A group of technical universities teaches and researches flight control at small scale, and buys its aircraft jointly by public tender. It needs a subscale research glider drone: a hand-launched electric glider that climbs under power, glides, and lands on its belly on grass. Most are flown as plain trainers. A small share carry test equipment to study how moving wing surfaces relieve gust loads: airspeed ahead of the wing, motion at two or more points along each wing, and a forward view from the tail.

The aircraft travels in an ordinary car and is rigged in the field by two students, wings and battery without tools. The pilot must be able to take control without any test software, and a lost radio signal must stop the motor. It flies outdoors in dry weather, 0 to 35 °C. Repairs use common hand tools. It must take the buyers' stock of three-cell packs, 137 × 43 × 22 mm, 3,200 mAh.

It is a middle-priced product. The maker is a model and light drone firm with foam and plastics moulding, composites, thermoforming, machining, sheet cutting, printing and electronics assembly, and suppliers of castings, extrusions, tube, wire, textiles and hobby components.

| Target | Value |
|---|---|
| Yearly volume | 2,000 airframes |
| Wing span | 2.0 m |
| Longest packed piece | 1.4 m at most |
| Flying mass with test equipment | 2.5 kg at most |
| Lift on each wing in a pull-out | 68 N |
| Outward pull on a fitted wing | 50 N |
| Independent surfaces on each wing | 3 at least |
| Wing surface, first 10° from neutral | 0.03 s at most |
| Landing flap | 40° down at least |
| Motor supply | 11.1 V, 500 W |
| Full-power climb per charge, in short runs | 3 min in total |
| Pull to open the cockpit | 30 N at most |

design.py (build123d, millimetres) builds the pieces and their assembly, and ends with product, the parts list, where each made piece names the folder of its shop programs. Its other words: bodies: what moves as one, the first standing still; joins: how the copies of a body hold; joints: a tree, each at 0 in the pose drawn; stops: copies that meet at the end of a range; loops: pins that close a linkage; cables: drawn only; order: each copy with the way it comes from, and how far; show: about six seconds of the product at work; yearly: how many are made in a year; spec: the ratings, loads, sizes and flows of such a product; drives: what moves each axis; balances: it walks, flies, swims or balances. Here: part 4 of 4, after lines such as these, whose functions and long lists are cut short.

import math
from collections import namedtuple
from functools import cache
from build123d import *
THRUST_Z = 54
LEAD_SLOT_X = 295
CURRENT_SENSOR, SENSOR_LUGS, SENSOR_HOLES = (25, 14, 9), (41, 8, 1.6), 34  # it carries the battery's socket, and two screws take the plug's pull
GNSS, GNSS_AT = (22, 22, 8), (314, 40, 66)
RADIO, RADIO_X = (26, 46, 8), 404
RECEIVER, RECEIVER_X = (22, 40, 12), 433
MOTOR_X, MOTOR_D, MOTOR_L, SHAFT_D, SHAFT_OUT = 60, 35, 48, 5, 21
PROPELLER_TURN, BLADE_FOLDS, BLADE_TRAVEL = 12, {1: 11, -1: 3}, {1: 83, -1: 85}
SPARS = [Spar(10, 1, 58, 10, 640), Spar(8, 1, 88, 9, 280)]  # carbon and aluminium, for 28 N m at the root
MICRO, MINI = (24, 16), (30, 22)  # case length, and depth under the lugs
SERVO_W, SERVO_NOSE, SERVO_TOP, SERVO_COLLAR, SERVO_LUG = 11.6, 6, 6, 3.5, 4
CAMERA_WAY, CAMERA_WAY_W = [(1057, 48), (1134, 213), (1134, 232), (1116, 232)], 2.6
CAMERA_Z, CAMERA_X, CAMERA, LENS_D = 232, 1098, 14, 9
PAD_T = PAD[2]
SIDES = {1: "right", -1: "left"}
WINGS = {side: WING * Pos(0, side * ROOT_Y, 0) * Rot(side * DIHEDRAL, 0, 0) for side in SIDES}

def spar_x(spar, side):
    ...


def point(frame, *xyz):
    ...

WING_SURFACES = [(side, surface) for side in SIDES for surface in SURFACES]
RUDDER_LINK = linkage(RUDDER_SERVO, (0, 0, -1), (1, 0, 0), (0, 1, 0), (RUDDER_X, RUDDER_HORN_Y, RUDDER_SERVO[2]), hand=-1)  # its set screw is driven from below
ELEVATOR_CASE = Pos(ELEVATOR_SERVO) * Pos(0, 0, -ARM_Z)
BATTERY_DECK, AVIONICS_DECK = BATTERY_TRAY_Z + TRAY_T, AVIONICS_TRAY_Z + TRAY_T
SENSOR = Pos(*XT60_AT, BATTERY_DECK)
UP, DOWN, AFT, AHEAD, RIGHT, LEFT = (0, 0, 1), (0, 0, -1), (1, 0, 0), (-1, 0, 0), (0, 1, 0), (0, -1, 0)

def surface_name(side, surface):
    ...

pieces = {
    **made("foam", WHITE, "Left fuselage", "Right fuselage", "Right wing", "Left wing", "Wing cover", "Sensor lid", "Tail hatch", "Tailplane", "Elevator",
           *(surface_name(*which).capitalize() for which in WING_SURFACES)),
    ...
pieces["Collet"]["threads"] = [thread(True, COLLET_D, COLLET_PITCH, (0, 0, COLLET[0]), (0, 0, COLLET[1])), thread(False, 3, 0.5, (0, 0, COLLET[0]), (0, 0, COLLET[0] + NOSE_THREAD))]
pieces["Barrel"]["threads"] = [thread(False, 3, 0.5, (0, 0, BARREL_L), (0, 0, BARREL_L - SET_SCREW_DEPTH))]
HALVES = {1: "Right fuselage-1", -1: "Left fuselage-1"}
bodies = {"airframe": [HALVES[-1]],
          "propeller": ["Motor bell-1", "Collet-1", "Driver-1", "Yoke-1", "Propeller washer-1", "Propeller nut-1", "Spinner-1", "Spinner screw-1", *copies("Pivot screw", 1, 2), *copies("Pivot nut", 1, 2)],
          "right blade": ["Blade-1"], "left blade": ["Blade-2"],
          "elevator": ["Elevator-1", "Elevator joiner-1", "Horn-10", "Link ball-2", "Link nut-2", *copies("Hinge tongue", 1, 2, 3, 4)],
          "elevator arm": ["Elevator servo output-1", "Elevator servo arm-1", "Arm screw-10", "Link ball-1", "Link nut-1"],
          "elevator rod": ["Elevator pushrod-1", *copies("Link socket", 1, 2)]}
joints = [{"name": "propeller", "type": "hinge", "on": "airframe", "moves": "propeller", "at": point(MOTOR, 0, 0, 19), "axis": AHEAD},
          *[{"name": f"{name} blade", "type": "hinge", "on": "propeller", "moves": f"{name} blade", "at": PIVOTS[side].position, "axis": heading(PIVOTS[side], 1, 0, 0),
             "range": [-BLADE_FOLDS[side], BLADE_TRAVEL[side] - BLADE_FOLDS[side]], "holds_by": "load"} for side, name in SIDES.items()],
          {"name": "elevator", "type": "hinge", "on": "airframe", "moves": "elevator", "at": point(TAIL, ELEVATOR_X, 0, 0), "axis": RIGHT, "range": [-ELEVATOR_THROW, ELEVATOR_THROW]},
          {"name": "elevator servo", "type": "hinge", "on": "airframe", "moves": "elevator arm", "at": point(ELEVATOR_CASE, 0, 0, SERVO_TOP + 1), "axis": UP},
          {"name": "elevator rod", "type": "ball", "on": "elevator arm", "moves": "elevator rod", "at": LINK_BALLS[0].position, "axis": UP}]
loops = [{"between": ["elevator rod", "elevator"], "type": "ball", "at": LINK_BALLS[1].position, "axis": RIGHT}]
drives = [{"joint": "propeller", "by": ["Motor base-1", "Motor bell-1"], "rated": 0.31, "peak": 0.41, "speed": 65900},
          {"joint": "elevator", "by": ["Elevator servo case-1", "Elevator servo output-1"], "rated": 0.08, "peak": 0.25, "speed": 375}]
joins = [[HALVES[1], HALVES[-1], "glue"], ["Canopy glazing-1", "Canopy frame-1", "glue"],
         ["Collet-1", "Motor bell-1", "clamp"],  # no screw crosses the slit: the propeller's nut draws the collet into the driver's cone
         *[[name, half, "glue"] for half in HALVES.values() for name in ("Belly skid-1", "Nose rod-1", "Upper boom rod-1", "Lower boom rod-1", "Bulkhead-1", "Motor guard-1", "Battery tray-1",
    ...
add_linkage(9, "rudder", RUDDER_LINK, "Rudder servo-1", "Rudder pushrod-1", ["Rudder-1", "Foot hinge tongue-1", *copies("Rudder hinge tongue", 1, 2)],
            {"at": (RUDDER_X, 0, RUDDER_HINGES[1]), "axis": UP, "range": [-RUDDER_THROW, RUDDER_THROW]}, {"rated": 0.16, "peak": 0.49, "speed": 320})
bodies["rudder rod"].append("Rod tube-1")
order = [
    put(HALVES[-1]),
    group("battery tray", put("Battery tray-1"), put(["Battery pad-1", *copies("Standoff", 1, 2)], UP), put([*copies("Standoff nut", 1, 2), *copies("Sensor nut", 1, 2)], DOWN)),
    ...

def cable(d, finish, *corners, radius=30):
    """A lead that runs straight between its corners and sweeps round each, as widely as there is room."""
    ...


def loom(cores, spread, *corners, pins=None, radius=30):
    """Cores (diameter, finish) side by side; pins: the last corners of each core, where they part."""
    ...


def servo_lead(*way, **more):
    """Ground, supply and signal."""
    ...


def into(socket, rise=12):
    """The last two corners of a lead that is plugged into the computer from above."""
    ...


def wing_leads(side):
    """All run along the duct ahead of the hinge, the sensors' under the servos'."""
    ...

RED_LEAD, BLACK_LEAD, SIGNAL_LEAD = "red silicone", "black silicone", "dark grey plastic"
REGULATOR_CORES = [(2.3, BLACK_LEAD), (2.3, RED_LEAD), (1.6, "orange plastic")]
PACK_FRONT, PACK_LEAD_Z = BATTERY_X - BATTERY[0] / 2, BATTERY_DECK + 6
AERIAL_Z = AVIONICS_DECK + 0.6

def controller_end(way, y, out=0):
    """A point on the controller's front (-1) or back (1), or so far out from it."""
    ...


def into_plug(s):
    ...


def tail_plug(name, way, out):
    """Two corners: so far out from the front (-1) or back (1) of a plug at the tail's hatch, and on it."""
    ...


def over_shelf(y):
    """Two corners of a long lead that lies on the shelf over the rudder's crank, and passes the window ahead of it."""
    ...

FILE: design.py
cables = [
    *[cable(3.5, finish, (PACK_FRONT, -5 * s, PACK_LEAD_Z), (PACK_FRONT - 16, -5 * s, PACK_LEAD_Z), (PACK_FRONT - 16, -5 * s, 72), (200, -5 * s, 72), *into_plug(s))
      for s, finish in ((1, RED_LEAD), (-1, BLACK_LEAD))],
    *[cable(3.5, finish, point(SENSOR, 3.6 * s, -1, 0), point(SENSOR, 3.6 * s, -2, -15), controller_end(1, 5 - 3 * s, 18), controller_end(1, 5 - 3 * s))
      for s, finish in ((1, BLACK_LEAD), (-1, RED_LEAD))],
    *[cable(3, BLACK_LEAD, controller_end(-1, y), (108, y, 26.4), (MOTOR_X + 4, y, 31.2), (MOTOR_X + 2, y, THRUST_Z - MOTOR_D / 2 + 0.3)) for y in (-3.2, 0, 3.2)],  # they reach the floor ahead of the bell, and are tacked to it
    *loom(REGULATOR_CORES, RIGHT, controller_end(1, -7), (LEAD_SLOT_X - 1, -7, 24), (LEAD_SLOT_X - 1, -9, 72.6), *into("controller", 16)),
    cable(1.6, SIGNAL_LEAD, point(SENSOR, 10.5, 0, CURRENT_SENSOR[2]), point(SENSOR, 10.5, 0, 30), *into("current")),
    cable(1.6, SIGNAL_LEAD, (GNSS_AT[0], 35, GNSS_AT[2] + GNSS[1] / 2), (GNSS_AT[0], 35, 85), *into("satellites", 28)),
    cable(1.6, SIGNAL_LEAD, (RADIO_X - 8, -14, AVIONICS_DECK + PAD_T + RADIO[2]), (RADIO_X - 8, -14, 71), (345, -14, 71), *into("radio", 14)),
    cable(3.2, SIGNAL_LEAD, (RECEIVER_X, 13, AVIONICS_DECK + PAD_T + RECEIVER[2]), (RECEIVER_X, 13, 72), (375, 13, 72), *into("receiver", 15)),
    # Each of the tail's servos and the camera has a short lead to the hatch, and a long one from there
    *servo_lead(UP, point(RUDDER_LINK.case, SERVO_NOSE - MINI[0], -4, -12), (982, -8.8, 57), (982, 7, 55), (1030, 7, 48), (1073, 5, 41), *tail_plug("rudder", 1, 7), radius=3.5),
    *servo_lead(UP, point(ELEVATOR_CASE, SERVO_NOSE - MICRO[0], 4, -12), (1098, -5.7, 39.5), *tail_plug("elevator", 1, 14)),
    cable(1.6, SIGNAL_LEAD, (CAMERA_X + CAMERA - 2, 0, CAMERA_Z), *[(x, 0, z) for x, z in CAMERA_WAY[2:0:-1]], (CAMERA_WAY[0][0] - 2, 0, 43.5), (1079, 2, 45), *tail_plug("camera", 1, 12), radius=5),
    *servo_lead(UP, *tail_plug("elevator", -1, 6)[::-1], (1036, 3, 38.5), *over_shelf(3.5), (700, 2, 58), (540, -4, 68), *into("elevator", 10)),
    *servo_lead(UP, *tail_plug("rudder", -1, 6)[::-1], (1036, -2, 42.5), *over_shelf(0), (700, 2, 63), (540, 4, 68), *into("rudder", 10)),
    cable(1.6, SIGNAL_LEAD, *tail_plug("camera", -1, 6)[::-1], *over_shelf(-3.5), (700, -2, 54), (540, -10, 64), (365, -12, 66), *into("camera", 10)),
    # The aerials are taped to the tray: the receiver's two at right angles, and the radio's quarter wave along its edge
    cable(1.1, BLACK_LEAD, (RECEIVER_X + RECEIVER[0] / 2, -15, 49), (449, -15, AERIAL_Z), (480, -15, AERIAL_Z)),
    cable(1.1, BLACK_LEAD, (RECEIVER_X + RECEIVER[0] / 2, -4, 49), (452, -4, AERIAL_Z), (462, -4, AERIAL_Z), (462, 32, AERIAL_Z), radius=4),
    cable(1.1, BLACK_LEAD, (RADIO_X - 10, -RADIO[1] / 2, 49), (RADIO_X - 10, -30, AERIAL_Z), (477, -30, AERIAL_Z), radius=4),
    *wing_leads(1), *wing_leads(-1)]


def wing_pose(flaps, right, left):
    """Degrees down for all flaps, the right ailerons and the left ones."""
    return {surface_name(side, s): flaps if "flap" in s.name else right if side > 0 else left for side, s in WING_SURFACES}


def blades(fold):
    return {f"{name} blade": fold - BLADE_FOLDS[side] for side, name in SIDES.items()}


product = {
    "name": "Subscale research glider",
    "yearly": 2000,  # the airframe's series, of which only a few get the test equipment
    "balances": True,  # it flies
    "pieces": pieces, "bodies": bodies, "joins": joins, "joints": joints, "loops": loops, "drives": drives, "cables": cables, "order": order,
    "stops": [{"joint": f"{name} blade", "at": at - BLADE_FOLDS[side], "between": [f"Blade-{k}", other]}
              for k, (side, name) in enumerate(SIDES.items(), 1) for at, other in ((0, "Yoke-1"), (BLADE_TRAVEL[side], HALVES[side]))],
    "show": [
        {"move": {"propeller": 1080, **blades(0), "elevator": -12}, "seconds": 1.5},  # climb under power
        {"move": {**blades(82), "elevator": 0}, "seconds": 0.7},  # the motor brakes and the blades fold
        {"move": {**wing_pose(0, -25, 15), "rudder": 25}, "seconds": 0.7},  # turn right
        {"move": {**wing_pose(0, 15, -25), "rudder": -25}, "seconds": 0.8},  # turn left
        {"move": {**wing_pose(-10, -20, -20), "rudder": 0, "elevator": 20}, "seconds": 0.6},  # a gust: flaps and ailerons rise to unload the wing, and the elevator lowers the nose
        {"move": {**wing_pose(45, -25, -25), "elevator": -20}, "seconds": 1},  # landing: flaps down, ailerons up
        {"move": {**wing_pose(0, 0, 0), "elevator": 0}, "seconds": 0.7}],
    # The loads: each wing's lift in a pull-out at over 6 g with the flying mass as made, leads and all, which bends its root with 28 N m, and the motor's most torque.
    "spec": {"grams": 2050, "size": [1267, 2000, 307], "volts": 11.1, "watts": 500,
             "loads": [*[{"on": f"Main spar-{k}", "newtons": 68, "way": UP, "at": point(WINGS[side], spar_x(SPARS[0], side), side * 410, SPARS[0].z)} for k, side in enumerate(SIDES, 1)],
                       {"joint": "propeller", "newton_metres": 0.41}]},
}
